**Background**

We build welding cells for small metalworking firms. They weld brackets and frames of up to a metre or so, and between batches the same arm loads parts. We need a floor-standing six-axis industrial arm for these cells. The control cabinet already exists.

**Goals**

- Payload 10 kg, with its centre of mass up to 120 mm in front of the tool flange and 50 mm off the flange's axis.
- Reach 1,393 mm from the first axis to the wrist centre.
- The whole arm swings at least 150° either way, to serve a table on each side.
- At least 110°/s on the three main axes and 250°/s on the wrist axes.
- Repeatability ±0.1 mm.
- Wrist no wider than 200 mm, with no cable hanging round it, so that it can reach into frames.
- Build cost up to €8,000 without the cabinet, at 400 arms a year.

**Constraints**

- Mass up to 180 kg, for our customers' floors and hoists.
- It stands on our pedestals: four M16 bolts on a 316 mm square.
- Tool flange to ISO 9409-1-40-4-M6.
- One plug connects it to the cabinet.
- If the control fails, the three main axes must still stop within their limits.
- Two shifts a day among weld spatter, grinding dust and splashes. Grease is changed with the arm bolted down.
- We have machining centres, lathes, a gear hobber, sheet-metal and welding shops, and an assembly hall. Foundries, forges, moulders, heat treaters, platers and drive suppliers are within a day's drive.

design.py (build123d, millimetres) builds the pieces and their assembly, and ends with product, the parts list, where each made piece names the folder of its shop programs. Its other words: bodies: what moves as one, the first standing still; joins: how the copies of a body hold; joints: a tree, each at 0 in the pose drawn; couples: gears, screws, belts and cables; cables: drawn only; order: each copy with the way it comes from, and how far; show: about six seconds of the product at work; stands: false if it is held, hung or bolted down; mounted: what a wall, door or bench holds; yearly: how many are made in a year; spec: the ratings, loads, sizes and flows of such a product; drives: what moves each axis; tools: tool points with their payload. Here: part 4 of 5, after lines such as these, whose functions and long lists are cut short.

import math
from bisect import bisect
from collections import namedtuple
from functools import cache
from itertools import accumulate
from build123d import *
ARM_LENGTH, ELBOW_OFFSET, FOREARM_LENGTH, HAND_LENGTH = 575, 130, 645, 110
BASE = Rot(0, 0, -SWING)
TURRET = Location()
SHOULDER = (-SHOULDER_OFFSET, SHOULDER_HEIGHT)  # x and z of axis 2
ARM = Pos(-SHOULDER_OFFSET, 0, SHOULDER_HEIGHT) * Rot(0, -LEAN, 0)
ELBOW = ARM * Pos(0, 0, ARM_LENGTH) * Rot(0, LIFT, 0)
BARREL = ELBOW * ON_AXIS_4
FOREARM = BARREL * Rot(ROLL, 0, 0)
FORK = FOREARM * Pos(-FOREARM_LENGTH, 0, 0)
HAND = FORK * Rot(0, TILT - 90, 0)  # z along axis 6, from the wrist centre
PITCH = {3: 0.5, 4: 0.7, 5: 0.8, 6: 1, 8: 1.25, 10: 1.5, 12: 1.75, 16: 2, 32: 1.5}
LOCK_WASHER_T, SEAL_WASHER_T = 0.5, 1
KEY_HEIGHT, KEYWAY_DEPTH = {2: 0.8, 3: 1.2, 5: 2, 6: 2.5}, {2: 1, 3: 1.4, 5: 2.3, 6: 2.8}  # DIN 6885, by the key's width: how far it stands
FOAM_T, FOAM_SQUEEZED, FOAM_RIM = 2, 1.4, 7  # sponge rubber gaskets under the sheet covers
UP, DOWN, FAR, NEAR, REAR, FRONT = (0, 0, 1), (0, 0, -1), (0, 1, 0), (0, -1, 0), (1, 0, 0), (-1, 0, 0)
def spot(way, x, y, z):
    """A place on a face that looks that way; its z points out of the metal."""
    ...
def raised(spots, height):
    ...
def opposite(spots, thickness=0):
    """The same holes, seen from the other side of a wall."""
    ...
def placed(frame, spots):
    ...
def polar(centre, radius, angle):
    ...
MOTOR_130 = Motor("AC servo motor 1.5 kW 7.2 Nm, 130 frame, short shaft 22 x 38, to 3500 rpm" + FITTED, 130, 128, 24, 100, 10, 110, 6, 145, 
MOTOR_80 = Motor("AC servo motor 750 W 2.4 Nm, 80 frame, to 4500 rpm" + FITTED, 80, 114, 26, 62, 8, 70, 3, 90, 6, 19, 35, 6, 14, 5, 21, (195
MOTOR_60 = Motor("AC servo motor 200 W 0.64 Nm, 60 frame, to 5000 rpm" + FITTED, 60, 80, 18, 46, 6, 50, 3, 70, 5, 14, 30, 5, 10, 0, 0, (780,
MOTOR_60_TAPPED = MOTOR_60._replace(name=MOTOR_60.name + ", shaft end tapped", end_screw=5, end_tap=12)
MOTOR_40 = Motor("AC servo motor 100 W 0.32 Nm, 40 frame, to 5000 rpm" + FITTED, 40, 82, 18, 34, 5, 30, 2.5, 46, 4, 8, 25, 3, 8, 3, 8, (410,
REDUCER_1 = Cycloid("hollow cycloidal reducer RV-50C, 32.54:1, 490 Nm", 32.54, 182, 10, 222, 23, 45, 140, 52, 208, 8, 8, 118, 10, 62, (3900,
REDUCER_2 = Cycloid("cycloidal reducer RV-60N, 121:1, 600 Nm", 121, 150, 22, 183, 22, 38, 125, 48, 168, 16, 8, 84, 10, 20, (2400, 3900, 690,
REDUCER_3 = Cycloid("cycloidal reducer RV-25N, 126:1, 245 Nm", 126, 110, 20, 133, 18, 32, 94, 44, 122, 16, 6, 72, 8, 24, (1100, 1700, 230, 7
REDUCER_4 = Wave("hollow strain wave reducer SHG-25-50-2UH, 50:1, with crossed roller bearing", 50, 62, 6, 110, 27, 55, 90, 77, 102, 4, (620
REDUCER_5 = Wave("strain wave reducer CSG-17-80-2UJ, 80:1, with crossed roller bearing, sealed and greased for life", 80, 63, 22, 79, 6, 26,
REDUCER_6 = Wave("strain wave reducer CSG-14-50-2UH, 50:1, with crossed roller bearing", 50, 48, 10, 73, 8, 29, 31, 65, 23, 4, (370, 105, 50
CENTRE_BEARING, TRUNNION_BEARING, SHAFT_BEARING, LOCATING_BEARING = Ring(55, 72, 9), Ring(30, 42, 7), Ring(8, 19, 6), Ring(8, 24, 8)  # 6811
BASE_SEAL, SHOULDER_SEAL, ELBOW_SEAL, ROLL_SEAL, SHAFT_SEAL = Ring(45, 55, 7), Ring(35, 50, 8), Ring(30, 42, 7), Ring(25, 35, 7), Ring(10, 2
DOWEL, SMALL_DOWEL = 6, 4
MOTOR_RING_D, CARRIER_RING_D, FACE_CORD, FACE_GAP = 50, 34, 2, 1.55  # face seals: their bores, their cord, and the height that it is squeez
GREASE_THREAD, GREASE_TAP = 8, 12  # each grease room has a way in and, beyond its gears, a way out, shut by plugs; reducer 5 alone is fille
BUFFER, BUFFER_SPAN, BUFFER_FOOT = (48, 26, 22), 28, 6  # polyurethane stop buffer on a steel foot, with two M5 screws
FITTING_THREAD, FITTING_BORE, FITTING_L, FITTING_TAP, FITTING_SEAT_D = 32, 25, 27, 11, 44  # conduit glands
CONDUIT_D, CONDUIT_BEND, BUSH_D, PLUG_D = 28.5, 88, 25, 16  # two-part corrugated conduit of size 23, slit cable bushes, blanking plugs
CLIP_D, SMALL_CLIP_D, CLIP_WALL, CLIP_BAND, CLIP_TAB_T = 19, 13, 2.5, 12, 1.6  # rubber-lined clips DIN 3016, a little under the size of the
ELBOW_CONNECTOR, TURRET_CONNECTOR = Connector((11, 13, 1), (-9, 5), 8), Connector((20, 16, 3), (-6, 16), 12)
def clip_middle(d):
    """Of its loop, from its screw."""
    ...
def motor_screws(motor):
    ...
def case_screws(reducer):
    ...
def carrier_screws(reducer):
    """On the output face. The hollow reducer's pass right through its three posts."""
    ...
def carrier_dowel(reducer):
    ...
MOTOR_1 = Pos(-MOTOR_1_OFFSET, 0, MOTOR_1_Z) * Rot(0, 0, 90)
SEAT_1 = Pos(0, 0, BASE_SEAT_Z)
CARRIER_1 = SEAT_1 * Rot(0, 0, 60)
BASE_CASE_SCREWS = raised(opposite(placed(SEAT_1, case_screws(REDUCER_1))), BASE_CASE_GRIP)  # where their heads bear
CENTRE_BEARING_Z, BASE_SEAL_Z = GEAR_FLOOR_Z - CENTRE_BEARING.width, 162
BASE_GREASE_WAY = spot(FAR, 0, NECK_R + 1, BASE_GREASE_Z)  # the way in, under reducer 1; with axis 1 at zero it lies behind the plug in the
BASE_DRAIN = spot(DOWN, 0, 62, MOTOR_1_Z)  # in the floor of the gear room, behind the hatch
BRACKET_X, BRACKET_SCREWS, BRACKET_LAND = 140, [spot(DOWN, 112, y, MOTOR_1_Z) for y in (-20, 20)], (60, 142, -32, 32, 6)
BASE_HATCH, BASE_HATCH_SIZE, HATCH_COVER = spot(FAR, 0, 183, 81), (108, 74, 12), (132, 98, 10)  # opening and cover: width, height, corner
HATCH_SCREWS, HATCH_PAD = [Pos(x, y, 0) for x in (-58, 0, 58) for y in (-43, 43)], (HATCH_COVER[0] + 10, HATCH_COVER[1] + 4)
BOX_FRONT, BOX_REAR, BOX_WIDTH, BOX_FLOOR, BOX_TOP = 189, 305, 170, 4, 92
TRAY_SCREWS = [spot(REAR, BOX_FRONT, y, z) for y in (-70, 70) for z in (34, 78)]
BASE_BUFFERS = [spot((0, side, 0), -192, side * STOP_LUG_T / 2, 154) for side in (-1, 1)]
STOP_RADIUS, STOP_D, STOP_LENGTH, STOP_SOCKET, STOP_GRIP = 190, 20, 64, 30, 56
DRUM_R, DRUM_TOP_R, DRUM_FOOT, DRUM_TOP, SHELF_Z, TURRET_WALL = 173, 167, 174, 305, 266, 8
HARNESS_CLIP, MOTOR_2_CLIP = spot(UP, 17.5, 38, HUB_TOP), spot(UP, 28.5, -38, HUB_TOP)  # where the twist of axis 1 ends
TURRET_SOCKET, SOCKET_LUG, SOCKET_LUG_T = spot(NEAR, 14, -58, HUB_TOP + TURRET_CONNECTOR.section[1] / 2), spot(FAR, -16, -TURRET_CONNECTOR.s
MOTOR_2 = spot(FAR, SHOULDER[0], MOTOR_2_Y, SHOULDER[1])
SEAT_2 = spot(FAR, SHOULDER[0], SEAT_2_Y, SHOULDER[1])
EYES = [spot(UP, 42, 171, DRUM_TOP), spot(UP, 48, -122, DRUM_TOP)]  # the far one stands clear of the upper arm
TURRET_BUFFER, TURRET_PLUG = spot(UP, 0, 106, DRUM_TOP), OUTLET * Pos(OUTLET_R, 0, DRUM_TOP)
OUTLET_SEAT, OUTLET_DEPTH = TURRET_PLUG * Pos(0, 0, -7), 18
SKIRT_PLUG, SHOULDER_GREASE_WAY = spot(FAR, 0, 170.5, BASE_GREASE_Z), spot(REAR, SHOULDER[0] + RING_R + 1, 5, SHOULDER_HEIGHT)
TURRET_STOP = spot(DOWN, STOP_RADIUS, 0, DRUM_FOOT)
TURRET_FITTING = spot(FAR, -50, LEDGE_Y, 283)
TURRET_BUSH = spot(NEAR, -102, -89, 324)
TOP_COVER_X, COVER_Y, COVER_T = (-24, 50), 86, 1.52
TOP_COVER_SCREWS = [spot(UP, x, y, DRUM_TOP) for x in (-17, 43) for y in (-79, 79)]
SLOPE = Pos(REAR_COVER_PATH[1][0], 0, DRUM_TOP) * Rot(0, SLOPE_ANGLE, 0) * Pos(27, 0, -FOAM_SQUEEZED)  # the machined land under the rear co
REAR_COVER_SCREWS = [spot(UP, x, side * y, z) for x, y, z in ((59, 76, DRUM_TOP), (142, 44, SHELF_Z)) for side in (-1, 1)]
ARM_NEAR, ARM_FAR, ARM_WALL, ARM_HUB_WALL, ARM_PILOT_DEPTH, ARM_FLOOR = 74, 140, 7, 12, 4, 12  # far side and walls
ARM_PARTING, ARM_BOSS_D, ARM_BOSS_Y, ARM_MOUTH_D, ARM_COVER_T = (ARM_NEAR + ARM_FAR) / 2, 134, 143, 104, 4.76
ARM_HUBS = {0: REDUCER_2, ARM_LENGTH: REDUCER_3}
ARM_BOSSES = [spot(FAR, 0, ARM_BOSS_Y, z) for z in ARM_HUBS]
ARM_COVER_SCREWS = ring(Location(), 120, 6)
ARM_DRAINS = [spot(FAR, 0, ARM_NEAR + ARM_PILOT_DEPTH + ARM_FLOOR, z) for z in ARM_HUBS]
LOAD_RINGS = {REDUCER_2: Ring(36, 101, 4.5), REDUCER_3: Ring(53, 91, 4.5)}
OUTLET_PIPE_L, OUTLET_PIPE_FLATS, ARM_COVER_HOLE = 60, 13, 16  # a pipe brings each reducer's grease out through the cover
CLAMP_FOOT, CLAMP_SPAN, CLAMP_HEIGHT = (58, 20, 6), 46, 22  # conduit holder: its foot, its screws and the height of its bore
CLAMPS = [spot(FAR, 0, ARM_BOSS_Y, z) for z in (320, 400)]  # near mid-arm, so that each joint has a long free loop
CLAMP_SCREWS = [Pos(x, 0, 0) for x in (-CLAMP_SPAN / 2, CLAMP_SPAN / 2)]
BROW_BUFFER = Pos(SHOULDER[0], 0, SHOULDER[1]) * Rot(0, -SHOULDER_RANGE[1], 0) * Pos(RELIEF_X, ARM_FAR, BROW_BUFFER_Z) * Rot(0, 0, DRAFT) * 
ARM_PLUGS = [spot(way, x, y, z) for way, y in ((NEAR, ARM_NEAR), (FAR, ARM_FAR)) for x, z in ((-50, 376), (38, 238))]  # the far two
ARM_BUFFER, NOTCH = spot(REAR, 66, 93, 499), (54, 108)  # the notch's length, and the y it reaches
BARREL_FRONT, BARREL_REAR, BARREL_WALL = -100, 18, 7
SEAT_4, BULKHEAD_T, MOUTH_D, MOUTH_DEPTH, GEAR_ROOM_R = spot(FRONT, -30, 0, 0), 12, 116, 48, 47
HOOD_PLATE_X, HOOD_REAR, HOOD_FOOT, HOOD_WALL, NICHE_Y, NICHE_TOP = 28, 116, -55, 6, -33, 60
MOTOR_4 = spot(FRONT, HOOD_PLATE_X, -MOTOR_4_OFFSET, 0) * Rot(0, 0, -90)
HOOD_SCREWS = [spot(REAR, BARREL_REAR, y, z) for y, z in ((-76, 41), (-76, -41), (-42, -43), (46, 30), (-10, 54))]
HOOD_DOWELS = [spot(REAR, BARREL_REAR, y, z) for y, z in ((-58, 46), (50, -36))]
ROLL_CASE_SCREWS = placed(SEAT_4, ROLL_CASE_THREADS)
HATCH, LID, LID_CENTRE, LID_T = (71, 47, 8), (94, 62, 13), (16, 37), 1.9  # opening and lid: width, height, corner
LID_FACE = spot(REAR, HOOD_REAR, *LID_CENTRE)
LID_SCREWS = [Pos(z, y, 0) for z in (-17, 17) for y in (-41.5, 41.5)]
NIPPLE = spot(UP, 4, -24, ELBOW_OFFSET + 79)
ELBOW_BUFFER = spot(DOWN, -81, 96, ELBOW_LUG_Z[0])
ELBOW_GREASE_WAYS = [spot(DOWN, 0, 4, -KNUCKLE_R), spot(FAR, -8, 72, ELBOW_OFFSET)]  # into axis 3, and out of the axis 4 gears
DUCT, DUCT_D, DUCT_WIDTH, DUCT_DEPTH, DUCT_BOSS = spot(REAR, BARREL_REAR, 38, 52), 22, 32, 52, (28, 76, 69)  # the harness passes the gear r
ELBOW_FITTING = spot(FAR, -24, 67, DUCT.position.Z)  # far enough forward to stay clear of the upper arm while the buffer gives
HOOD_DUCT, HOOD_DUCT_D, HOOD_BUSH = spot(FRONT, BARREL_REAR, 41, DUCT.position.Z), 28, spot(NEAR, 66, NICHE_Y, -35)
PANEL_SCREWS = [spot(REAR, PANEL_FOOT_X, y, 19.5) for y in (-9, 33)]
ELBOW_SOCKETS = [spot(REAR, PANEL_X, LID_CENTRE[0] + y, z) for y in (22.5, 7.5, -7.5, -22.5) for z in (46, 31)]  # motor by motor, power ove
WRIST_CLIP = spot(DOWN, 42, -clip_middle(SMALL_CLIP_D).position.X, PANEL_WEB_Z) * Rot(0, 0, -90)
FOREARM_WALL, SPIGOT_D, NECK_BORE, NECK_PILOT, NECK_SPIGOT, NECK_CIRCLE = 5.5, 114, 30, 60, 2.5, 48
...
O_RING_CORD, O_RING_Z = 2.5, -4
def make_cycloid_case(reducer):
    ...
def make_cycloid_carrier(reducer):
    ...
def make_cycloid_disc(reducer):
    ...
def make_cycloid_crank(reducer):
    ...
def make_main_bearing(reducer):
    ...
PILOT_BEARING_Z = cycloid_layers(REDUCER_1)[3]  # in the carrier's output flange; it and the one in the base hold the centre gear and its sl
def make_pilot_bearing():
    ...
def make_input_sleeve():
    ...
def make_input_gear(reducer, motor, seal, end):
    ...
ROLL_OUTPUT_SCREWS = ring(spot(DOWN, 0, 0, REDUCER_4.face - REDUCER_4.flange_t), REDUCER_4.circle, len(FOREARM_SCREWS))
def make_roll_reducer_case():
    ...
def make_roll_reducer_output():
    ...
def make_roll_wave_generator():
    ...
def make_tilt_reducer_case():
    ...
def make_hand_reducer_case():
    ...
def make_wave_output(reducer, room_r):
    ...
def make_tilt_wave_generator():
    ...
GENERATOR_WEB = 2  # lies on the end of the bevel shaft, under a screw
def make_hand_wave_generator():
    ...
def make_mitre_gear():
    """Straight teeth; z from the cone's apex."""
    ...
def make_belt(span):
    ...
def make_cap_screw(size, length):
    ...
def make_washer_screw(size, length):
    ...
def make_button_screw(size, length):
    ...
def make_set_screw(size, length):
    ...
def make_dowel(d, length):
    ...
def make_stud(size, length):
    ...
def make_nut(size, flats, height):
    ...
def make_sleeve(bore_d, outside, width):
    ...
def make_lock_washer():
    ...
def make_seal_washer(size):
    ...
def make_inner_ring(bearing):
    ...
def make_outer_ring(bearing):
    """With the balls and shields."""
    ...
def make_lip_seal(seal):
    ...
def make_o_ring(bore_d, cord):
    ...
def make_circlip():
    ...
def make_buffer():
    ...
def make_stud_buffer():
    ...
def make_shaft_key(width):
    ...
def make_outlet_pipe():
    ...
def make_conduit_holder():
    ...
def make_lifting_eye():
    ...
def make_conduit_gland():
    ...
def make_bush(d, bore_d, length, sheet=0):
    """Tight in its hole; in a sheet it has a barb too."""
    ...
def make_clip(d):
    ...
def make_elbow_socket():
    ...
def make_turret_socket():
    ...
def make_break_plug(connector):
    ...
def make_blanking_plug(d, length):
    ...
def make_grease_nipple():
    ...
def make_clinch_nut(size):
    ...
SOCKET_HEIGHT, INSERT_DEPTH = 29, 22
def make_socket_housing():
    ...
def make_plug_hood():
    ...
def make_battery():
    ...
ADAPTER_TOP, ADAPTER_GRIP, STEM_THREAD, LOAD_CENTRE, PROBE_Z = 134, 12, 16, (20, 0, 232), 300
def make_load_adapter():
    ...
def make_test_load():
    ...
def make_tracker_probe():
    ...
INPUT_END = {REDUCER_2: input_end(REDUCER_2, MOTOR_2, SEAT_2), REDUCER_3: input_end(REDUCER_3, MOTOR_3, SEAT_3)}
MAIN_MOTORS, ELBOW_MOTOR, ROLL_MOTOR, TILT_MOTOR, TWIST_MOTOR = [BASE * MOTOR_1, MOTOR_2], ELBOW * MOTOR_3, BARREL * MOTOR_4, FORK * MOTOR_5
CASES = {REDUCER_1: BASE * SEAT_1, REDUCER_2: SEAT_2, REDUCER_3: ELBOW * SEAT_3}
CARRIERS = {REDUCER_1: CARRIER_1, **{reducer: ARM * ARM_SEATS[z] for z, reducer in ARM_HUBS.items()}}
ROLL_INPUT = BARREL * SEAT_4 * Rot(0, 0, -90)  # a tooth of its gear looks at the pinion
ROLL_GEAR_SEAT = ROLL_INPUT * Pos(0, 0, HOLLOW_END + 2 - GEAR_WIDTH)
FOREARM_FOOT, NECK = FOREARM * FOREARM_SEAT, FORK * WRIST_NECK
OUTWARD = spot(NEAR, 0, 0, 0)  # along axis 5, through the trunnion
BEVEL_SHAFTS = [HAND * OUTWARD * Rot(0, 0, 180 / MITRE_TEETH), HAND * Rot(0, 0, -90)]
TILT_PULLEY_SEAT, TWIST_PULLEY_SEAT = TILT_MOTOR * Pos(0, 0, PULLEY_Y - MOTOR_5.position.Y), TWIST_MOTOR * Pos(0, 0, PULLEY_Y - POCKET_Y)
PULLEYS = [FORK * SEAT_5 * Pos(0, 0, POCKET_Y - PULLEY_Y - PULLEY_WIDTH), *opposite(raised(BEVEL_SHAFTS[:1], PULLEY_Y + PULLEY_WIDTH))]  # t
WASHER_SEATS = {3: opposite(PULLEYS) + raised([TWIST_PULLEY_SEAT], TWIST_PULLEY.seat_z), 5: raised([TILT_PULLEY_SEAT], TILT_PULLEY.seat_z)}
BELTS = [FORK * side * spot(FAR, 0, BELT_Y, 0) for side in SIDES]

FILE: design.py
BUFFERS = {"turret": TURRET_BUFFER, "upper arm": ARM * ARM_BUFFER}

STUD_BUFFERS, STOP_SEAT = [*placed(BASE, BASE_BUFFERS), BROW_BUFFER, ELBOW * ELBOW_BUFFER], TURRET_STOP * Pos(0, 0, -STOP_SOCKET)
ARM_COVERS, HOLDERS = placed(ARM, ARM_BOSSES), placed(ARM, CLAMPS)
FITTINGS = [TURRET_FITTING, BARREL * ELBOW_FITTING]
INPUT_ENDS = {REDUCER_2: MOTOR_2 * Pos(0, 0, INPUT_END[REDUCER_2]), REDUCER_3: ELBOW_MOTOR * Pos(0, 0, INPUT_END[REDUCER_3])}
BOX_TAPES = [BASE * Pos(x, 0, 0) for x in (BOX_FRONT + 0.5, BOX_REAR - TAPE_WIDTH)]
GASKETS = [FORK * side * spot(FAR, 0, WRIST_SIDE, 0) for side in SIDES]
CLINCH_NUTS = {4: placed(BASE, opposite(SOCKET_SCREWS + BOX_SCREWS, BOX_T)), 3: placed(BASE, opposite(BATTERY_SCREWS, BOX_T))}


def disc_places(reducer):
    return [CARRIERS[reducer] * Pos(throw, 0, cycloid_layers(reducer)[2] + z) for throw, z in ((1, 0.5), (-1, 9.5))]


def bearing_places(reducer):
    return [CASES[reducer] * Pos(0, 0, z) for z in cycloid_layers(reducer)[1::2]]


def seal_place(motor_place, motor):
    return motor_place * Pos(0, 0, motor.pilot_h + 1.5)


def flange_screws(place, motor):
    return placed(place, opposite(motor_screws(motor), motor.flange))


def pinion_screw(place, pinion):
    return [place * spot(FAR, 0, pinion.motor.shaft / 2 + 6, pinion.screw_z)]


def grease_plugs(body, frame, spots):
    return Screws(body, SET, GREASE_THREAD, 8, placed(frame, raised(spots, -1)))


# Every screw goes in with thread locker, which also seals those that reach a grease room; the flanges round those rooms are laid in with sealant. Neither is drawn
CAP, BUTTON, SET, WASHERED = "ISO4762", "ISO7380", "ISO4026", "ISO10644"
Screws = namedtuple("Screws", "body standard size length seats")
SCREWS = {
    "Swing case screw": Screws("base", CAP, 8, 55, placed(BASE, BASE_CASE_SCREWS)),
    "Swing motor screw": Screws("base", CAP, 8, 20, flange_screws(MAIN_MOTORS[0], MOTOR_130)),
    "Base pinion screw": Screws("swing rotor", SET, 5, 6, pinion_screw(MAIN_MOTORS[0], BASE_PINION)),
    "Centre gear screw": Screws("centre gear", CAP, 4, 12, placed(BASE, raised(CENTRE_GEAR_SCREWS, CENTRE_GEAR_Z + CENTRE_GEAR_WEB - SLEEVE_Z))),
    "Base grease plug": grease_plugs("base", BASE, [BASE_GREASE_WAY]),
    "Base drain plug": grease_plugs("base", BASE, [BASE_DRAIN]),
    "Hatch screw": Screws("base", BUTTON, 4, 10, placed(BASE * BASE_HATCH, raised(HATCH_SCREWS, FOAM_SQUEEZED + LID_T))),
    "Bracket screw": Screws("base", CAP, 5, 12, placed(BASE, raised(BRACKET_SCREWS, BRACKET_T))),
    "Tray screw": Screws("base", CAP, 5, 10, placed(BASE, raised(TRAY_SCREWS, BOX_T))),
    "Socket screw": Screws("base", CAP, 4, 10, placed(BASE, raised(SOCKET_SCREWS, 4))),
    "Board screw": Screws("base", CAP, 3, 8, placed(BASE * BOARD, raised(BOARD_HOLES, BOARD_T))),
    "Battery screw": Screws("base", CAP, 3, 8, placed(BASE, raised(BATTERY_SCREWS, 2))),
    "Box screw": Screws("base", BUTTON, 4, 8, placed(BASE, raised(BOX_SCREWS, BOX_T))),
    "Swing carrier screw": Screws("turret", CAP, 10, 65, placed(CARRIER_1, opposite(carrier_screws(REDUCER_1), REDUCER_1.face))),
    "Swing grease plug": grease_plugs("turret", TURRET, [OUTLET_SEAT]),
    "Turret stop screw": Screws("turret", CAP, 8, 70, raised([STOP_SEAT], STOP_GRIP)),
    "Turret buffer screw": Screws("turret", CAP, 5, 14, raised(buffer_screws(BUFFERS["turret"]), BUFFER_FOOT)),
    "Turret cover screw": Screws("turret", BUTTON, 4, 8, raised(raised(TOP_COVER_SCREWS, FOAM_SQUEEZED) + REAR_COVER_SCREWS, COVER_T)),
    "Turret clip screw": Screws("turret", CAP, 5, 10, raised([HARNESS_CLIP, MOTOR_2_CLIP], CLIP_TAB_T) + raised([TURRET_SOCKET * SOCKET_LUG], SOCKET_LUG_T)),
    "Shoulder case screw": Screws("turret", CAP, 8, 35, placed(SEAT_2, raised(case_screws(REDUCER_2), REDUCER_2.flange_t))),
    "Shoulder motor screw": Screws("turret", CAP, 8, 25, flange_screws(MOTOR_2, MOTOR_130)),
    "Shoulder input screw": Screws("shoulder rotor", CAP, 6, 100, raised([INPUT_ENDS[REDUCER_2]], SEAL_WASHER_T)),
    "Shoulder grease plug": grease_plugs("turret", TURRET, [SHOULDER_GREASE_WAY]),
    "Shoulder carrier screw": Screws("upper arm", CAP, 10, 30, placed(CARRIERS[REDUCER_2], raised(carrier_screws(REDUCER_2), ARM_FLOOR + LOAD_RINGS[REDUCER_2].width))),
    "Elbow carrier screw": Screws("upper arm", CAP, 8, 30, placed(CARRIERS[REDUCER_3], raised(carrier_screws(REDUCER_3), ARM_FLOOR + LOAD_RINGS[REDUCER_3].width))),
    "Arm grease plug": grease_plugs("upper arm", ARM, raised(ARM_DRAINS, OUTLET_PIPE_L)),
    "Holder screw": Screws("upper arm", CAP, 5, 14, [holder * s for holder in HOLDERS for s in raised(CLAMP_SCREWS, CLAMP_FOOT[2])]),
    "Arm buffer screw": Screws("upper arm", CAP, 5, 14, raised(buffer_screws(BUFFERS["upper arm"]), BUFFER_FOOT)),
    "Arm cover screw": Screws("upper arm", CAP, 4, 12, [cover * s for cover in ARM_COVERS for s in raised(ARM_COVER_SCREWS, ARM_COVER_T)]),
    "Elbow case screw": Screws("elbow", CAP, 6, 30, placed(CASES[REDUCER_3], raised(case_screws(REDUCER_3), REDUCER_3.flange_t))),
    "Elbow motor screw": Screws("elbow", CAP, 6, 20, flange_screws(ELBOW_MOTOR, MOTOR_80)),
    "Elbow input screw": Screws("elbow rotor", CAP, 5, 55, raised([INPUT_ENDS[REDUCER_3]], SEAL_WASHER_T)),
    "Elbow grease plug": grease_plugs("elbow", ELBOW, ELBOW_GREASE_WAYS),
    "Roll case screw": Screws("elbow", CAP, 4, 20, placed(BARREL, raised(ROLL_CASE_SCREWS, BULKHEAD_T))),
    "Roll gear screw": Screws("roll input", CAP, 3, 12, placed(ROLL_GEAR_SEAT, raised(ROLL_GEAR_SCREWS, ROLL_GEAR_WEB + 2 - GEAR_WIDTH))),
    "Roll pinion screw": Screws("roll rotor", SET, 5, 6, pinion_screw(ROLL_MOTOR, ROLL_PINION)),
    "Roll motor screw": Screws("elbow", CAP, 5, 14, flange_screws(ROLL_MOTOR, MOTOR_60)),
    "Elbow cover screw": Screws("elbow", CAP, 5, 20, placed(BARREL, raised(HOOD_SCREWS, HOOD_PLATE_X - BARREL_REAR))),
    "Elbow lid screw": Screws("elbow", BUTTON, 4, 10, placed(BARREL * LID_FACE, raised(LID_SCREWS, FOAM_SQUEEZED + LID_T))),
    "Socket bracket screw": Screws("elbow", CAP, 4, 8, placed(BARREL, raised(PANEL_SCREWS, COVER_T))),
    "Elbow clip screw": Screws("elbow", CAP, 5, 10, placed(BARREL, raised([WRIST_CLIP], CLIP_TAB_T))),
    "Forearm screw": Screws("forearm", CAP, 4, 35, placed(FOREARM * SEAT_4, ROLL_OUTPUT_SCREWS)),
    "Neck screw": Screws("forearm", CAP, 5, 20, placed(NECK, raised(NECK_SCREWS, WRIST_FLANGE_T))),
    "Tilt case screw": Screws("forearm", CAP, 4, 12, placed(FORK, raised(CHEEK_SCREWS, REDUCER_5.flange_t))),
    "Support ring screw": Screws("forearm", CAP, 4, 12, placed(FORK * OUTWARD, SUPPORT_HOLES)),
    "Tilt motor screw": Screws("forearm", CAP, 5, 16, flange_screws(TILT_MOTOR, MOTOR_60)),
    "Motor mount screw": Screws("forearm", WASHERED, 4, 12, placed(TILT_MOTOR, raised(MOUNT_SCREWS, MOUNT_EAR_T + SLOT_WASHER_T))),
    "Wrist motor screw": Screws("forearm", CAP, 4, 10, flange_screws(TWIST_MOTOR, MOTOR_40)),
    "Motor plate screw": Screws("forearm", WASHERED, 4, 12, placed(TWIST_MOTOR, raised(PLATE_SCREWS, MOTOR_PLATE_T + SLOT_WASHER_T))),
    "Wrist cover screw": Screws("forearm", CAP, 4, 20, [FORK * side * s for side in SIDES for s in raised(COVER_SCREWS, COVER_SEAT)]),
    "Pulley screw": Screws(None, BUTTON, 3, 8, raised(WASHER_SEATS[3], END_WASHERS[3].width)),
    "Tilt pulley screw": Screws("tilt rotor", BUTTON, 5, 12, raised(WASHER_SEATS[5], END_WASHERS[5].width)),
    "Mitre screw": Screws(None, SET, 3, MITRE_SCREW_L, [s * spot(REAR, MITRE_STUB_D / 2 + KEY_HEIGHT[MITRE_KEY] + MITRE_SCREW_L, 0, MITRE_SCREW_Z) for s in BEVEL_SHAFTS]),
    "Tilt output screw": Screws("hand", CAP, REDUCER_5.screw, 12, placed(HAND, opposite(TILT_SCREWS, TILT_WALL))),
    "Trunnion screw": Screws("hand", CAP, 3, 12, placed(HAND * OUTWARD, TRUNNION_HOLES)),
    "Hand grease plug": grease_plugs("hand", HAND, [*MITRE_GREASE_WAYS, NOSE_GREASE_WAY]),
    "Twist case screw": Screws("hand", CAP, 4, 16, placed(HAND, raised(HAND_CASE_SCREWS, REDUCER_6.flange_t))),
    "Generator screw": Screws("twist input", CAP, 3, 8, raised([BEVEL_SHAFTS[1] * SHAFT_THREAD], GENERATOR_WEB)),
    "Twist grease plug": grease_plugs("flange", HAND, [Pos(0, 0, OUTPUT_6_Z)]),
    "Flange screw": Screws("flange", CAP, REDUCER_6.screw, 12, placed(HAND, raised(FLANGE_SCREWS, FLANGE_WEB))),
    "Tool screw": Screws("flange", CAP, 6, 20, placed(HAND, raised(TOOL_SCREWS, ADAPTER_GRIP))),
}


def screws(name):
    _, standard, size, length, seats = SCREWS[name]
    screw = {CAP: make_cap_screw, BUTTON: make_button_screw, SET: make_set_screw, WASHERED: make_washer_screw}[standard](size, length)
    return placed_on(seats, screw)


def placed_on(places, piece):
    return [place * piece for place in places]


if __name__ == "__main__":
    assembly = Compound(children=[
        # base and connector box
        BASE * make_base(),  # Base-1
        BASE * Pos(0, 0, BASE_SEAL_Z) * make_lip_seal(BASE_SEAL),  # Base seal-1
        BASE * Pos(0, 0, CENTRE_BEARING_Z) * make_outer_ring(CENTRE_BEARING),  # Centre bearing outer-1
        BASE * Pos(0, 0, CENTRE_BEARING_Z) * make_inner_ring(CENTRE_BEARING),  # Centre bearing inner-1
        BASE * make_centre_gear(),  # Centre gear-1
        MAIN_MOTORS[0] * make_base_pinion(),  # Base pinion-1
        MAIN_MOTORS[0] * Pos(0, 0, MOTOR_130.pilot_h + FACE_GAP / 2) * make_o_ring(MOTOR_RING_D, FACE_CORD),  # Motor O-ring-1
        BASE * make_harness_bracket(),  # Harness bracket-1
        BASE * HARNESS_GRIP * make_bush(BRACKET_HOLE, BRACKET_HOLE - 4.5, 6, BRACKET_T),  # Harness bush-1
        BASE * BASE_HATCH * make_hatch_gasket(),  # Hatch gasket-1
        BASE * BASE_HATCH * Pos(0, 0, FOAM_SQUEEZED) * make_hatch_cover(),  # Hatch cover-1
        BASE * make_connector_tray(),  # Connector tray-1
        BASE * make_box_lid(),  # Box lid-1
        *placed_on(BOX_TAPES, make_box_tape()),  # Box tape
        BASE * BOARD * make_encoder_board(),  # Encoder board-1
        *placed_on(placed(BASE, STANDOFFS), make_sleeve(3, CLINCH_HOLE[3], STANDOFF)),  # Standoff
        *placed_on(CLINCH_NUTS[4], make_clinch_nut(4)),  # Box nut
        *placed_on(CLINCH_NUTS[3], make_clinch_nut(3)),  # Battery nut
        BASE * EARTH_STUD * Pos(0, 0, -BOX_T) * make_stud(4, 12),  # Earth stud-1
        BASE * EARTH_STUD * make_lock_washer(),  # Earth washer-1
        BASE * EARTH_STUD * Pos(0, 0, LOCK_WASHER_T) * make_nut(4, 7, 3.2),  # Earth nut-1
        BASE * BATTERY * make_battery(),  # Battery-1
        BASE * SOCKET * make_socket_housing(),  # Base socket-1
        BASE * SOCKET * make_plug_hood(),  # Base plug-1
        # motors
        *placed_on(MAIN_MOTORS, make_motor_stator(MOTOR_130)),  # Main motor stator
        *placed_on(MAIN_MOTORS, make_motor_rotor(MOTOR_130)),  # Main motor rotor
        *placed_on(MAIN_MOTORS, make_motor_brake(MOTOR_130)),  # Main motor brake
        *placed_on(MAIN_MOTORS, make_motor_encoder(MOTOR_130)),  # Main motor encoder
        ELBOW_MOTOR * make_motor_stator(MOTOR_80),  # Elbow motor stator-1
        ELBOW_MOTOR * make_motor_rotor(MOTOR_80),  # Elbow motor rotor-1
        ELBOW_MOTOR * make_motor_brake(MOTOR_80),  # Elbow motor brake-1
        ELBOW_MOTOR * make_motor_encoder(MOTOR_80),  # Elbow motor encoder-1
        ROLL_MOTOR * make_motor_stator(MOTOR_60),  # Roll motor stator-1
        ROLL_MOTOR * make_motor_rotor(MOTOR_60),  # Roll motor rotor-1
        ROLL_MOTOR * make_motor_brake(MOTOR_60),  # Roll motor brake-1
        ROLL_MOTOR * make_motor_encoder(MOTOR_60),  # Roll motor encoder-1
        TILT_MOTOR * make_motor_stator(MOTOR_60_TAPPED),  # Tilt motor stator-1
        TILT_MOTOR * make_motor_rotor(MOTOR_60_TAPPED),  # Tilt motor rotor-1
        TILT_MOTOR * make_motor_brake(MOTOR_60_TAPPED),  # Tilt motor brake-1
        TILT_MOTOR * make_motor_encoder(MOTOR_60_TAPPED),  # Tilt motor encoder-1
        TWIST_MOTOR * make_motor_stator(MOTOR_40),  # Wrist motor stator-1
        TWIST_MOTOR * make_motor_rotor(MOTOR_40),  # Wrist motor rotor-1
        TWIST_MOTOR * make_motor_brake(MOTOR_40),  # Wrist motor brake-1
        TWIST_MOTOR * make_motor_encoder(MOTOR_40),  # Wrist motor encoder-1
        # axis 1
        CASES[REDUCER_1] * make_cycloid_case(REDUCER_1),  # Swing reducer case-1
        CARRIERS[REDUCER_1] * make_cycloid_carrier(REDUCER_1),  # Swing reducer carrier-1
        *placed_on(disc_places(REDUCER_1), make_cycloid_disc(REDUCER_1)),  # Swing reducer disc
        *placed_on(placed(CARRIERS[REDUCER_1], cranks(REDUCER_1)), make_cycloid_crank(REDUCER_1)),  # Swing reducer crank
        *placed_on(bearing_places(REDUCER_1), make_main_bearing(REDUCER_1)),  # Swing reducer bearing
        CASES[REDUCER_1] * make_input_sleeve(),  # Swing reducer input-1
        CARRIER_1 * Pos(0, 0, PILOT_BEARING_Z) * make_pilot_bearing(),  # Swing reducer pilot bearing-1
        CASES[REDUCER_1] * Pos(0, 0, O_RING_Z) * make_o_ring(REDUCER_1.pilot - 4, O_RING_CORD),  # Swing O-ring-1
        SEAT_1 * Pos(0, 0, REDUCER_1.face) * make_base_tube(),  # Base tube-1
        SEAT_1 * Pos(0, 0, REDUCER_1.face) * make_hub_liner(),  # Hub liner-1
        TURRET * make_turret(),  # Turret-1
        TURRET * Pos(0, 0, DRUM_TOP) * make_top_gasket(),  # Top gasket-1
        TURRET * Pos(0, 0, DRUM_TOP + FOAM_SQUEEZED) * make_top_cover(),  # Top cover-1
        SLOPE * make_rear_gasket(),  # Rear gasket-1
        TURRET * make_rear_cover(),  # Rear cover-1
        *placed_on(EYES, make_lifting_eye()),  # Lifting eye
        # axis 2
        seal_place(MOTOR_2, MOTOR_130) * make_lip_seal(SHOULDER_SEAL),  # Shoulder seal-1
        CASES[REDUCER_2] * make_cycloid_case(REDUCER_2),  # Shoulder reducer case-1
        CARRIERS[REDUCER_2] * make_cycloid_carrier(REDUCER_2),  # Shoulder reducer carrier-1
        *placed_on(disc_places(REDUCER_2), make_cycloid_disc(REDUCER_2)),  # Shoulder reducer disc
        *placed_on(placed(CARRIERS[REDUCER_2], cranks(REDUCER_2)), make_cycloid_crank(REDUCER_2)),  # Shoulder reducer crank
        *placed_on(bearing_places(REDUCER_2), make_main_bearing(REDUCER_2)),  # Shoulder reducer bearing
        MOTOR_2 * make_input_gear(REDUCER_2, MOTOR_130, SHOULDER_SEAL, INPUT_END[REDUCER_2]),  # Shoulder reducer input-1
        INPUT_ENDS[REDUCER_2] * make_seal_washer(MOTOR_130.end_screw),  # Shoulder seal washer-1
        CASES[REDUCER_2] * Pos(0, 0, O_RING_Z) * make_o_ring(REDUCER_2.pilot - 4, O_RING_CORD),  # Shoulder O-ring-1
        ARM * make_upper_arm(),  # Upper arm-1
        ARM * ARM_DRAINS[0] * make_shoulder_load_ring(),  # Shoulder load ring-1
        ARM * ARM_DRAINS[1] * make_elbow_load_ring(),  # Elbow load ring-1
        *placed_on(ARM_COVERS, make_arm_cover()),  # Arm cover
        *placed_on(placed(ARM, ARM_DRAINS), make_outlet_pipe()),  # Outlet pipe
        *placed_on([CARRIERS[r] * Pos(0, 0, r.face + FACE_GAP / 2) for r in ARM_HUBS.values()], make_o_ring(CARRIER_RING_D, FACE_CORD)),  # Carrier O-ring
        *placed_on([CARRIERS[r] * carrier_dowel(r)[0] * Pos(0, 0, -DOWEL) for r in CARRIERS], make_dowel(DOWEL, 2 * DOWEL)),  # Carrier dowel
        # axis 3
        ELBOW * make_elbow_housing(),  # Elbow housing-1
        seal_place(ELBOW_MOTOR, MOTOR_80) * make_lip_seal(ELBOW_SEAL),  # Elbow seal-1
        CASES[REDUCER_3] * make_cycloid_case(REDUCER_3),  # Elbow reducer case-1
        CARRIERS[REDUCER_3] * make_cycloid_carrier(REDUCER_3),  # Elbow reducer carrier-1
        *placed_on(disc_places(REDUCER_3), make_cycloid_disc(REDUCER_3)),  # Elbow reducer disc
        *placed_on(placed(CARRIERS[REDUCER_3], cranks(REDUCER_3)), make_cycloid_crank(REDUCER_3)),  # Elbow reducer crank
        *placed_on(bearing_places(REDUCER_3), make_main_bearing(REDUCER_3)),  # Elbow reducer bearing
        ELBOW_MOTOR * make_input_gear(REDUCER_3, MOTOR_80, ELBOW_SEAL, INPUT_END[REDUCER_3]),  # Elbow reducer input-1
        INPUT_ENDS[REDUCER_3] * make_seal_washer(MOTOR_80.end_screw),  # Elbow seal washer-1
        CASES[REDUCER_3] * Pos(0, 0, O_RING_Z) * make_o_ring(REDUCER_3.pilot - 4, O_RING_CORD),  # Elbow O-ring-1
        # axis 4
        BARREL * SEAT_4 * make_roll_reducer_case(),  # Roll reducer case-1
        FOREARM * SEAT_4 * make_roll_reducer_output(),  # Roll reducer output-1
        ROLL_INPUT * make_roll_wave_generator(),  # Roll reducer input-1
        BARREL * SEAT_4 * Pos(0, 0, -2.9) * make_o_ring(REDUCER_4.pilot - 3, 2),  # Roll O-ring-1
        ROLL_GEAR_SEAT * make_roll_gear(),  # Roll gear-1
        ROLL_MOTOR * make_roll_pinion(),  # Roll pinion-1
        FOREARM_FOOT * Pos(0, 0, 4) * make_roll_tube(),  # Roll tube-1
        BARREL * make_elbow_cover(),  # Elbow cover-1

        BARREL * spot(FRONT, BARREL_REAR + ROLL_SEAL.width, 0, 0) * make_lip_seal(ROLL_SEAL),  # Roll seal-1
        BARREL * LID_FACE * make_lid_gasket(),  # Lid gasket-1
        BARREL * LID_FACE * Pos(0, 0, FOAM_SQUEEZED) * make_elbow_lid(),  # Elbow lid-1
        ELBOW * NIPPLE * make_grease_nipple(),  # Grease nipple-1
        FOREARM_FOOT * make_forearm(),  # Forearm-1
        *placed_on(placed(BARREL, raised(HOOD_DOWELS, -5)) + placed(NECK, raised(NECK_DOWEL, -5)), make_dowel(SMALL_DOWEL, 10)),  # Small dowel
        # wrist body
        FORK * make_wrist_body(),  # Wrist body-1
        *placed_on(placed(FORK, SIDES), make_wrist_cover()),  # Wrist cover
        *placed_on(GASKETS, make_wrist_gasket()),  # Wrist gasket
        NECK * Pos(0, 0, NECK_SPIGOT + WRIST_FLANGE_T) * make_bush(WRIST_BORE, 22, WRIST_FLANGE_T - 1),  # Neck bush-1
        FORK * spot(FRONT, FORK_DEPTH, 0, 0) * make_blanking_plug(ACCESS_D, FORK_WALL),  # Fork plug-1
        TILT_MOTOR * make_motor_mount(),  # Motor mount-1
        TWIST_MOTOR * make_motor_plate(),  # Motor plate-1
        TILT_PULLEY_SEAT * make_tilt_pulley(),  # Tilt pulley-1
        TWIST_PULLEY_SEAT * make_twist_pulley(),  # Twist pulley-1
        *placed_on(PULLEYS, make_pulley()),  # Pulley
        *placed_on(WASHER_SEATS[3], make_sleeve(*END_WASHERS[3])),  # Pulley washer
        *placed_on(WASHER_SEATS[5], make_sleeve(*END_WASHERS[5])),  # Tilt pulley washer
        BELTS[0] * make_belt(WRIST_MOTOR_X[0]),  # Tilt belt-1
        BELTS[1] * make_belt(WRIST_MOTOR_X[1]),  # Twist belt-1
        # axis 5
        FORK * SEAT_5 * make_tilt_reducer_case(),  # Tilt reducer case-1
        HAND * SEAT_5 * make_wave_output(REDUCER_5, 24),  # Tilt reducer output-1
        FORK * SEAT_5 * make_tilt_wave_generator(),  # Tilt reducer input-1
        HAND * make_tilt_housing(),  # Tilt housing-1
        HAND * OUTWARD * make_trunnion(),  # Trunnion-1
        FORK * OUTWARD * make_support_ring(),  # Support ring-1
        FORK * OUTWARD * Pos(0, 0, TRUNNION_BEARING_Z) * make_outer_ring(TRUNNION_BEARING),  # Trunnion bearing outer-1
        HAND * OUTWARD * Pos(0, 0, TRUNNION_BEARING_Z) * make_inner_ring(TRUNNION_BEARING),  # Trunnion bearing inner-1
        # axis 6
        *placed_on(BEVEL_SHAFTS, make_bevel_shaft()),  # Bevel shaft
        *placed_on(BEVEL_SHAFTS, make_mitre_gear()),  # Mitre gear
        *placed_on([s * KEYSEATS[SHAFT_KEY] for s in BEVEL_SHAFTS], make_shaft_key(SHAFT_KEY)),  # Shaft key
        *placed_on([s * KEYSEATS[MITRE_KEY] for s in BEVEL_SHAFTS], make_shaft_key(MITRE_KEY)),  # Mitre key
        *placed_on(opposite(raised(BEVEL_SHAFTS, SHAFT_SEAL_Z + SHAFT_SEAL.width)), make_lip_seal(SHAFT_SEAL)),  # Shaft seal
        *placed_on(raised(BEVEL_SHAFTS, BEARING_Z[0]), make_outer_ring(SHAFT_BEARING)),  # Shaft bearing outer
        *placed_on(raised(BEVEL_SHAFTS, BEARING_Z[0]), make_inner_ring(SHAFT_BEARING)),  # Shaft bearing inner
        *placed_on(raised(BEVEL_SHAFTS, BEARING_Z[1]), make_outer_ring(LOCATING_BEARING)),  # Locating bearing outer
        *placed_on(raised(BEVEL_SHAFTS, BEARING_Z[1]), make_inner_ring(LOCATING_BEARING)),  # Locating bearing inner
        HAND * OUTWARD * Pos(0, 0, CIRCLIP_Z) * make_circlip(),  # Circlip-1
        HAND * SEAT_6 * make_hand_reducer_case(),  # Twist reducer case-1
        HAND * SEAT_6 * make_wave_output(REDUCER_6, 20),  # Twist reducer output-1
        BEVEL_SHAFTS[1] * SEAT_6 * make_hand_wave_generator(),  # Twist reducer input-1
        HAND * make_tool_flange(),  # Tool flange-1
        HAND * make_load_adapter(),  # Load adapter-1
        HAND * make_test_load(),  # Test load-1
        HAND * make_tracker_probe(),  # Tracker probe-1
        # stops, cable ways and plugs
        *placed_on(STUD_BUFFERS, make_stud_buffer()),  # Stud buffer
        *placed_on([BUFFERS["turret"], BUFFERS["upper arm"]], make_buffer()),  # Buffer
        STOP_SEAT * make_stop_sleeve(),  # Stop sleeve-1
        *placed_on(FITTINGS, make_conduit_gland()),  # Conduit gland
        *placed_on(HOLDERS, make_conduit_holder()),  # Conduit holder
        HARNESS_CLIP * make_clip(CLIP_D),  # Harness clip-1
        *placed_on([MOTOR_2_CLIP, BARREL * WRIST_CLIP], make_clip(SMALL_CLIP_D)),  # Cable clip
        BARREL * opposite([WRIST_CLIP], COVER_T)[0] * make_nut(5, 8, 4.7),  # Clip nut-1
        TURRET_SOCKET * make_turret_socket(),  # Turret socket-1
        TURRET_SOCKET * make_break_plug(TURRET_CONNECTOR),  # Turret plug-1
        BARREL * make_socket_bracket(),  # Socket bracket-1
        *placed_on(placed(BARREL, ELBOW_SOCKETS), make_elbow_socket()),  # Elbow socket
        *placed_on(placed(BARREL, ELBOW_SOCKETS), make_break_plug(ELBOW_CONNECTOR)),  # Elbow plug
        *placed_on([TURRET_BUSH, BARREL * HOOD_BUSH], make_bush(BUSH_D, BUSH_D - 3, 6)),  # Cable bush
        *placed_on([TURRET_PLUG, *placed(ARM, ARM_PLUGS), SKIRT_PLUG], make_blanking_plug(PLUG_D, 6)),  # Blanking plug
        # screws
        *screws("Swing case screw"),  # Swing case screw
        *screws("Swing motor screw"),  # Swing motor screw
        *screws("Base pinion screw"),  # Base pinion screw
        *screws("Centre gear screw"),  # Centre gear screw
        *screws("Base grease plug"),  # Base grease plug
        *screws("Base drain plug"),  # Base drain plug
        *screws("Hatch screw"),  # Hatch screw
        *screws("Bracket screw"),  # Bracket screw
        *screws("Tray screw"),  # Tray screw
        *screws("Socket screw"),  # Socket screw
        *screws("Board screw"),  # Board screw
        *screws("Battery screw"),  # Battery screw
        *screws("Box screw"),  # Box screw
        *screws("Swing carrier screw"),  # Swing carrier screw
        *screws("Swing grease plug"),  # Swing grease plug
        *screws("Turret stop screw"),  # Turret stop screw
        *screws("Turret buffer screw"),  # Turret buffer screw
        *screws("Turret cover screw"),  # Turret cover screw
        *screws("Turret clip screw"),  # Turret clip screw
        *screws("Shoulder case screw"),  # Shoulder case screw
        *screws("Shoulder motor screw"),  # Shoulder motor screw
        *screws("Shoulder input screw"),  # Shoulder input screw
        *screws("Shoulder grease plug"),  # Shoulder grease plug
        *screws("Shoulder carrier screw"),  # Shoulder carrier screw
        *screws("Elbow carrier screw"),  # Elbow carrier screw
        *screws("Arm grease plug"),  # Arm grease plug
        *screws("Holder screw"),  # Holder screw
        *screws("Arm buffer screw"),  # Arm buffer screw
        *screws("Arm cover screw"),  # Arm cover screw
        *screws("Elbow case screw"),  # Elbow case screw
        *screws("Elbow motor screw"),  # Elbow motor screw
        *screws("Elbow input screw"),  # Elbow input screw
        *screws("Elbow grease plug"),  # Elbow grease plug
        *screws("Roll case screw"),  # Roll case screw
        *screws("Roll gear screw"),  # Roll gear screw
        *screws("Roll pinion screw"),  # Roll pinion screw
        *screws("Roll motor screw"),  # Roll motor screw
        *screws("Elbow cover screw"),  # Elbow cover screw
        *screws("Elbow lid screw"),  # Elbow lid screw
        *screws("Socket bracket screw"),  # Socket bracket screw
        *screws("Elbow clip screw"),  # Elbow clip screw
        *screws("Forearm screw"),  # Forearm screw
        *screws("Neck screw"),  # Neck screw
        *screws("Tilt case screw"),  # Tilt case screw
        *screws("Support ring screw"),  # Support ring screw
        *screws("Tilt motor screw"),  # Tilt motor screw
        *screws("Motor mount screw"),  # Motor mount screw
        *screws("Wrist motor screw"),  # Wrist motor screw
        *screws("Motor plate screw"),  # Motor plate screw
        *screws("Wrist cover screw"),  # Wrist cover screw
        *screws("Pulley screw"),  # Pulley screw
        *screws("Tilt pulley screw"),  # Tilt pulley screw
        *screws("Mitre screw"),  # Mitre screw
        *screws("Tilt output screw"),  # Tilt output screw
        *screws("Trunnion screw"),  # Trunnion screw
        *screws("Hand grease plug"),  # Hand grease plug
        *screws("Twist case screw"),  # Twist case screw
        *screws("Generator screw"),  # Generator screw
        *screws("Twist grease plug"),  # Twist grease plug
        *screws("Flange screw"),  # Flange screw
        *screws("Tool screw"),  # Tool screw
    ])


# ================================================================ harness
def at(frame, x=0, y=0, z=0):
    return [round(v, 3) for v in (frame * Pos(x, y, z)).position]


def along(frame, way=UP):
    return [round(v, 6) for v in (frame * Pos(*way)).position - frame.position]


def station(link, frame, point, heading):
    return link, Vector(at(frame, *point)), Vector(along(frame, heading)).normalized()


def run(link, frame, *corners):
    """Stations along a line whose corners (x, y, z, radius) are bent round."""
    points = [Vector(c[:3]) for c in corners]
    legs = [(b - a).normalized() for a, b in zip(points, points[1:])]
    marks = [(points[0], legs[0])]
    for corner, point, before, after in zip(corners[1:], points[1:], legs, legs[1:]):
        half = math.radians(before.get_angle(after)) / 2
        reach, rise = corner[3] * math.tan(half), corner[3] * (1 / math.cos(half) - 1)
        marks += [(point - before * reach, before), (point + (after - before).normalized() * rise, before + after), (point + after * reach, after)]
    marks.append((points[-1], legs[-1]))
    return [station(link, frame, tuple(p), tuple(h)) for k, (p, h) in enumerate(marks) if k == 0 or (p - marks[k - 1][0]).length > 0.5]


def coil(x, pitch, y, z, radius, start, count):
    """Corners for run(): that many quarter turns about a line along x, from the corner at that angle."""
    return [(x + pitch * k / 4, *polar((y, z), radius * math.sqrt(2), start + 90 * k), radius) for k in range(count)]


def jog(start, end):
    """Two like bends that lead from one station to a parallel one beside it."""
    (link, a, heading), b = start, end[1]
    ahead, aside = (b - a).dot(heading), (b - a).cross(heading).length
    reach, radius = ((b - a).length ** 2 / (4 * size) for size in (ahead, aside))
    return run(link, Location(), tuple(a), (*(a + heading * reach), radius), (*(b - heading * reach), radius), tuple(b))[1:]


def backwards(stations):
    return [(link, point, -heading) for link, point, heading in stations[::-1]]


def lane(stations, up, right):
    """One cable of a bundle, that far above and to the right of its middle where it starts."""
    heading, laid_out = stations[0][2], []
    side = heading.cross(Vector(UP)).normalized()
    out = side.cross(heading) * up + side * right
    for link, point, ahead in stations:
        out, heading = out - (heading + ahead) * (out.dot(ahead) / (1 + heading.dot(ahead))), ahead
        laid_out.append((link, point + out, ahead))
    return laid_out


def cable(d, stations, finish="black rubber"):
    return {"d": d, "finish": finish, "through": [[link, [round(v, 2) for v in p], [round(v, 4) for v in h]] for link, p, h in stations]}


def harness():
    # The main loom runs from the connector box to motor 1 and to the sockets in turret and elbow; short leads go on to motors 2 to 4, and the wrist loom to motors 5 and 6
    lane_r, insert_x, socket_z, plug_z = 6.8, BOX_REAR - INSERT_DEPTH, SOCKET.position.Z, BOARD.position.Z + BOARD_T + PLUG_HEIGHT
    (_, clip_y, clip_z), (pair_x, _, pair_z) = (HARNESS_CLIP * clip_middle(CLIP_D)).position, (MOTOR_2_CLIP * clip_middle(SMALL_CLIP_D)).position
    (fx, fy, fz), (ex, ey, ez), (_, duct_y, duct_z) = TURRET_FITTING.position, ELBOW_FITTING.position, DUCT.position
    # The conduit is free from each gland to its holder: 0.70 m for the 245 degrees of axis 2 and 0.67 m for the 230 of axis 3. Laid straight at mid-range, it twists less than 180 degrees a metre.
    arm_y, bend = ARM_BOSS_Y + CLAMP_HEIGHT, CONDUIT_BEND
    axis_y, loop_y = arm_y + bend, arm_y + 2 * bend
    # Slack coils in the base and in the forearm leave a metre between the clamps of axes 1 and 4, which so twist less than 180 degrees a metre too. Their braided sleeves are not drawn
    riser = run("base", BASE, (BRACKET_X + 6, 0, HARNESS_Z), (88, 0, HARNESS_Z, 46), *coil(77, -44, -57, 82, 57, 45, 8), (0, 0, 150))
    riser += run("turret", TURRET, (0, 0, 250), (0, 0, clip_z, 28), (0, clip_y, clip_z))
    drum = run("turret", TURRET, (0, clip_y, clip_z), (0, 56, clip_z - 1, 36), (fx, 124, fz, 60), (fx, fy + FITTING_L, fz))
    forearm, r = run("elbow", BARREL, (56, 0, 0), (30, 0, 0)), 47
    forearm += run("forearm", FOREARM, (-90, 0, 0), (-118, 0, 0, r / 2), (-120, r, 0, r / 2), (-123, r, r, r / 2), *coil(-128, -20, 0, 0, r, 135, 9), (-174, -r, -r, r / 2), (-240, 0, 0, r), (-325, 0, 0))
    shoulder_loop = run("turret", TURRET, (fx, fy + FITTING_L, fz), (fx, loop_y, fz, bend), (SHOULDER[0], loop_y, SHOULDER[1], bend), (SHOULDER[0], axis_y, SHOULDER[1]))[:-1]
    arm = run("upper arm", ARM, (0, axis_y, 0), (0, arm_y, 0, bend), (0, arm_y, ARM_LENGTH, bend), (0, axis_y, ARM_LENGTH))
    elbow_loop = run("elbow", BARREL, (0, axis_y, -ELBOW_OFFSET), (0, loop_y, -ELBOW_OFFSET, bend), (ex, loop_y, ez, bend), (ex, ey + FITTING_L, ez))[1:]
    duct = run("elbow", BARREL, (ex, ey + FITTING_L, ez), (ex, duct_y, duct_z, 28), (24, duct_y, duct_z))[1:]
    conduit = shoulder_loop + arm + elbow_loop

    def into(link, seat, motor, k, way):
        """The last station, heading that way into a plug."""
        return [station(link, seat, tuple(plug_at(motor, k) - Vector(way) * motor.plug * 0.6), way)]

    def up_axis_1(up, right):
        return backwards(lane(backwards(riser), up, -right))

    # Each route gives the main loom's part, and the lead beyond its socket.
    def swing(k):
        x, y, z = at(MOTOR_1, *plug_at(MOTOR_130, k))
        return [run("base", BASE, (150, 46, 62 - 14 * k), (120, 46, 62 - 14 * k, 60), (40, y, z, 60), (x + MOTOR_130.plug * 0.6, y, z))]

    def shoulder(k):
        (x, y, z), plug, up = TURRET_BUSH.position, at(MOTOR_2, *plug_at(MOTOR_130, k)), (-2.5, 4.5)[k]
        near, far = (TURRET_SOCKET.position.Y - reach for reach in (TURRET_CONNECTOR.socket_z[1] + TURRET_CONNECTOR.plug_l, TURRET_CONNECTOR.socket_z[0]))
        branch = run("turret", TURRET, (pair_x, far, pair_z), (pair_x, 0, pair_z, 30), (pair_x, 0, 250))
        level, turn = TURRET_SOCKET.position.Z, (70, 98)[k]  # in the tube the pair winds to the outside of the coil
        inside = run("turret", TURRET, (pair_x, near, level), (pair_x, near - 31, level, 30), (-46, near - 31, level, 30), (-46, -24, level, 30), (x, -24, z, 34), (x, y, z))
        outside = run("turret", TURRET, (x, y, z - up), (x, plug[1], z - up, 30), (plug[0], plug[1], plug[2] - MOTOR_130.plug * 0.6))
        right, far_side = polar((0, 0), pair_x, turn)
        rising = [s for s in up_axis_1(-far_side, right) if s[0] == "base"] + [station("turret", TURRET, (*polar((0, 0), pair_x, turn - 35), 200), UP)]
        return rising + backwards(lane(branch, up, 0)), lane(inside, -up, 0)[:-1] + outside

    def to_elbow(n):
        """As far as socket n, the thickest cable in the middle of the bundle."""
        place = polar((0, 0), lane_r * (n > 0), 360 * (0, 1, 2, 3, 5, 0, 4, 6)[n] / 7)
        way = up_axis_1(*place) + lane(drum + conduit[1:] + duct, *place)[1:]
        return way + jog(way[-1], station("elbow", BARREL * ELBOW_SOCKETS[n], (0, 0, ELBOW_CONNECTOR.socket_z[0]), UP))

    def from_plug(n, radius, *corners):
        x, y, z = at(ELBOW_SOCKETS[n], z=ELBOW_CONNECTOR.socket_z[1] + ELBOW_CONNECTOR.plug_l)
        return run("elbow", BARREL, (x, y, z), (x + radius + 4, y, z, radius), *corners)

    def out_of_hood(n, *onward):
        (x, y, z), lane_y = HOOD_BUSH.position + Vector((-3.5, 3.5)[n % 2], 0, (-6, 0)[n // 2]), ELBOW_SOCKETS[n].position.Y
        return from_plug(n, (22, 16)[n % 2], ((103, 96)[n % 2], lane_y, (6, -2)[n % 2], 23), (x, lane_y - 8, z, 23), *onward or [(x, y - 6, z)])

    def to_wrist(n):
        y, z = (2.8, -2.8)[n // 2 % 2], (-2.8, 2.8)[n % 2]
        turn = [(101, y, z - 5, 15.5), (70, y, z, 30)] if n % 2 else [(103, y, z - 6, 19), (70, y, z, 30)]
        return from_plug(n, (20, 15.5)[n % 2], *turn, (56, y, z))[:-1] + lane(forearm, z, y)

    def elbow(k):
        return to_elbow(k), out_of_hood(k) + into("elbow", ELBOW_MOTOR, MOTOR_80, k, FAR)

    def roll(k):
        x, y, z = at(MOTOR_4, *plug_at(MOTOR_60, k))
        bush_x, bush_y, low = HOOD_BUSH.position + Vector((-3.5, 3.5)[k], 0, 0)
        return to_elbow(2 + k), out_of_hood(2 + k, (bush_x, bush_y - 12, low, 20), (x, y, low, 20), (x, y, z - MOTOR_60.plug * 0.6))

    def tilt(k):
        return to_elbow(4 + k), to_wrist(4 + k) + into("forearm", TILT_MOTOR, MOTOR_60, k, FRONT)

    def twist(k):
        x, y, _ = at(MOTOR_6, *plug_at(MOTOR_40, k))
        over = MOTOR_60.frame / 2 + 6
        return to_elbow(6 + k), to_wrist(6 + k) + run("forearm", FORK, (248, y, over), (x, y, over, 16), (x, y, MOTOR_40.plug * 0.6))

    def from_board(plug, z, x):
        px, py, _ = at(BOARD, *plug)
        return run("base", BASE, (px, py, plug_z), (px, py, z, min(z - plug_z, abs(x - px))), (x, py, z))

    cables = []
    for k, (route, d) in enumerate(((swing, 9), (shoulder, 9), (elbow, 7), (roll, 6), (tilt, 6), (twist, 5))):
        (power, *power_lead), (encoder, *encoder_lead) = route(0), route(1)
        cables += [cable(d, way) for way in ([station("base", BASE, (insert_x, 52 - 10 * k, socket_z + 8), FRONT)] + power, *power_lead)]
        cables += [cable(5, way) for way in (from_board(ENCODER_PLUGS[::-1][k], 52 - 8 * (k // 3), 200) + encoder, *encoder_lead)]
    (bx, by, _), (sx, sy, _) = at(BOARD, *BATTERY_PLUG), EARTH_STUD.position
    battery_top, stud_top = FLOOR_TOP + BATTERY_SIZE[2], BOX_FLOOR + 12
    return cables + [
        cable(7, from_board(TRUNK_PLUG, socket_z - 8, insert_x)),
        *(cable(1.5, run("base", BASE, (x, by + 28, battery_top), (x, by + 28, 36, 10), (x, by, 36, 10), (x, by, plug_z)), colour)
          for x, colour in ((bx - 1, "red rubber"), (bx + 1, "black rubber"))),
        cable(4, run("base", BASE, (insert_x, 54, socket_z - 10), (sx, 54, socket_z - 10, 14), (sx, sy, 34, 14), (sx, sy, stud_top)), "green rubber"),
        cable(CONDUIT_D, conduit)]


# ================================================================ product
RED, BLACK, STEEL, ALUMINIUM = "#9c0e1a paint", "#17181a paint", "steel", "aluminium"
PLATE_STEEL = "mild steel S235"
MADE = {
    "Base": ("ductile iron", BLACK), "Turret": ("ductile iron", RED),
    **{name: ("aluminium A356", RED) for name in ("Upper arm", "Elbow housing", "Elbow cover", "Forearm", "Wrist body", "Wrist cover")},
    "Tilt housing": ("aluminium 6061-T6", BLACK), "Support ring": ("aluminium 6061-T6", ALUMINIUM),
    **{name: ("aluminium 6061-T6", ALUMINIUM) for name in ("Pulley", "Tilt pulley", "Twist pulley", "Motor mount")},
    **{name: ("case-hardening steel 16MnCr5", STEEL) for name in ("Base pinion", "Centre gear", "Roll pinion", "Roll gear")},
    "Trunnion": ("steel C45", STEEL), "Bevel shaft": ("alloy steel 42CrMo4", STEEL), "Base tube": ("steel C45", STEEL), "Roll tube": ("steel C45", STEEL),
    "Tool flange": ("steel C45", "blackened steel"), "Stop sleeve": ("steel C45", "blackened steel"),
    "Top cover": ("steel DC01", RED), "Rear cover": ("steel DC01", RED), "Elbow lid": ("steel DC01", RED), "Arm cover": ("aluminium 5052-H32", RED),
    "Connector tray": (PLATE_STEEL, "zinc steel"), "Box lid": (PLATE_STEEL, BLACK), "Harness bracket": (PLATE_STEEL, "zinc steel"), "Motor plate": (PLATE_STEEL, "zinc steel"),
    "Encoder board": ("FR4", "green plastic"), "Wrist gasket": ("rubber NBR", "black rubber"),
    **{name: ("foam", "black rubber") for name in ("Top gasket", "Rear gasket", "Lid gasket")},
    **{name: ("wear steel 450 HB", STEEL) for name in ("Shoulder load ring", "Elbow load ring")},
    "Hub liner": ("acetal (POM)", "white plastic"), "Socket bracket": ("steel DC01", "zinc steel"), "Hatch cover": ("steel DC01", BLACK), "Hatch gasket": ("foam", "black rubber"),
}
MOTORS = {"Main motor": MOTOR_130, "Elbow motor": MOTOR_80, "Roll motor": MOTOR_60, "Tilt motor": MOTOR_60_TAPPED, "Wrist motor": MOTOR_40}
CYCLOIDS = {"Swing reducer": REDUCER_1, "Shoulder reducer": REDUCER_2, "Elbow reducer": REDUCER_3}
TEST_GEAR_GRAMS = {"Load adapter": 700, "Test load": 7500, "Tracker probe": 1500}


def bought(name, finish, material, grams, **more):
    return {"bought": name, "finish": finish, "material": material, "grams": round(grams, 1), **more}


def threads(spots, size, depth, male=False):
    return [{"male": male, "d": size, "pitch": PITCH[size], "from": at(s), "to": at(s, z=-depth)} for s in spots]


def unit(name, kind, parts, tapped, finishes):
    return {f"{name} {part}": bought(kind.name, finishes.get(part, STEEL), "steel", grams, **({"threads": tapped[part]} if part in tapped else {})) for part, grams in zip(parts, kind.grams)}


def bearing(name, number, grams):
    return {f"{name} {part}": bought(f"deep groove ball bearing {number}-2RS", STEEL, "bearing steel 100Cr6", grams * share) for part, share in (("outer", 0.7), ("inner", 0.3))}
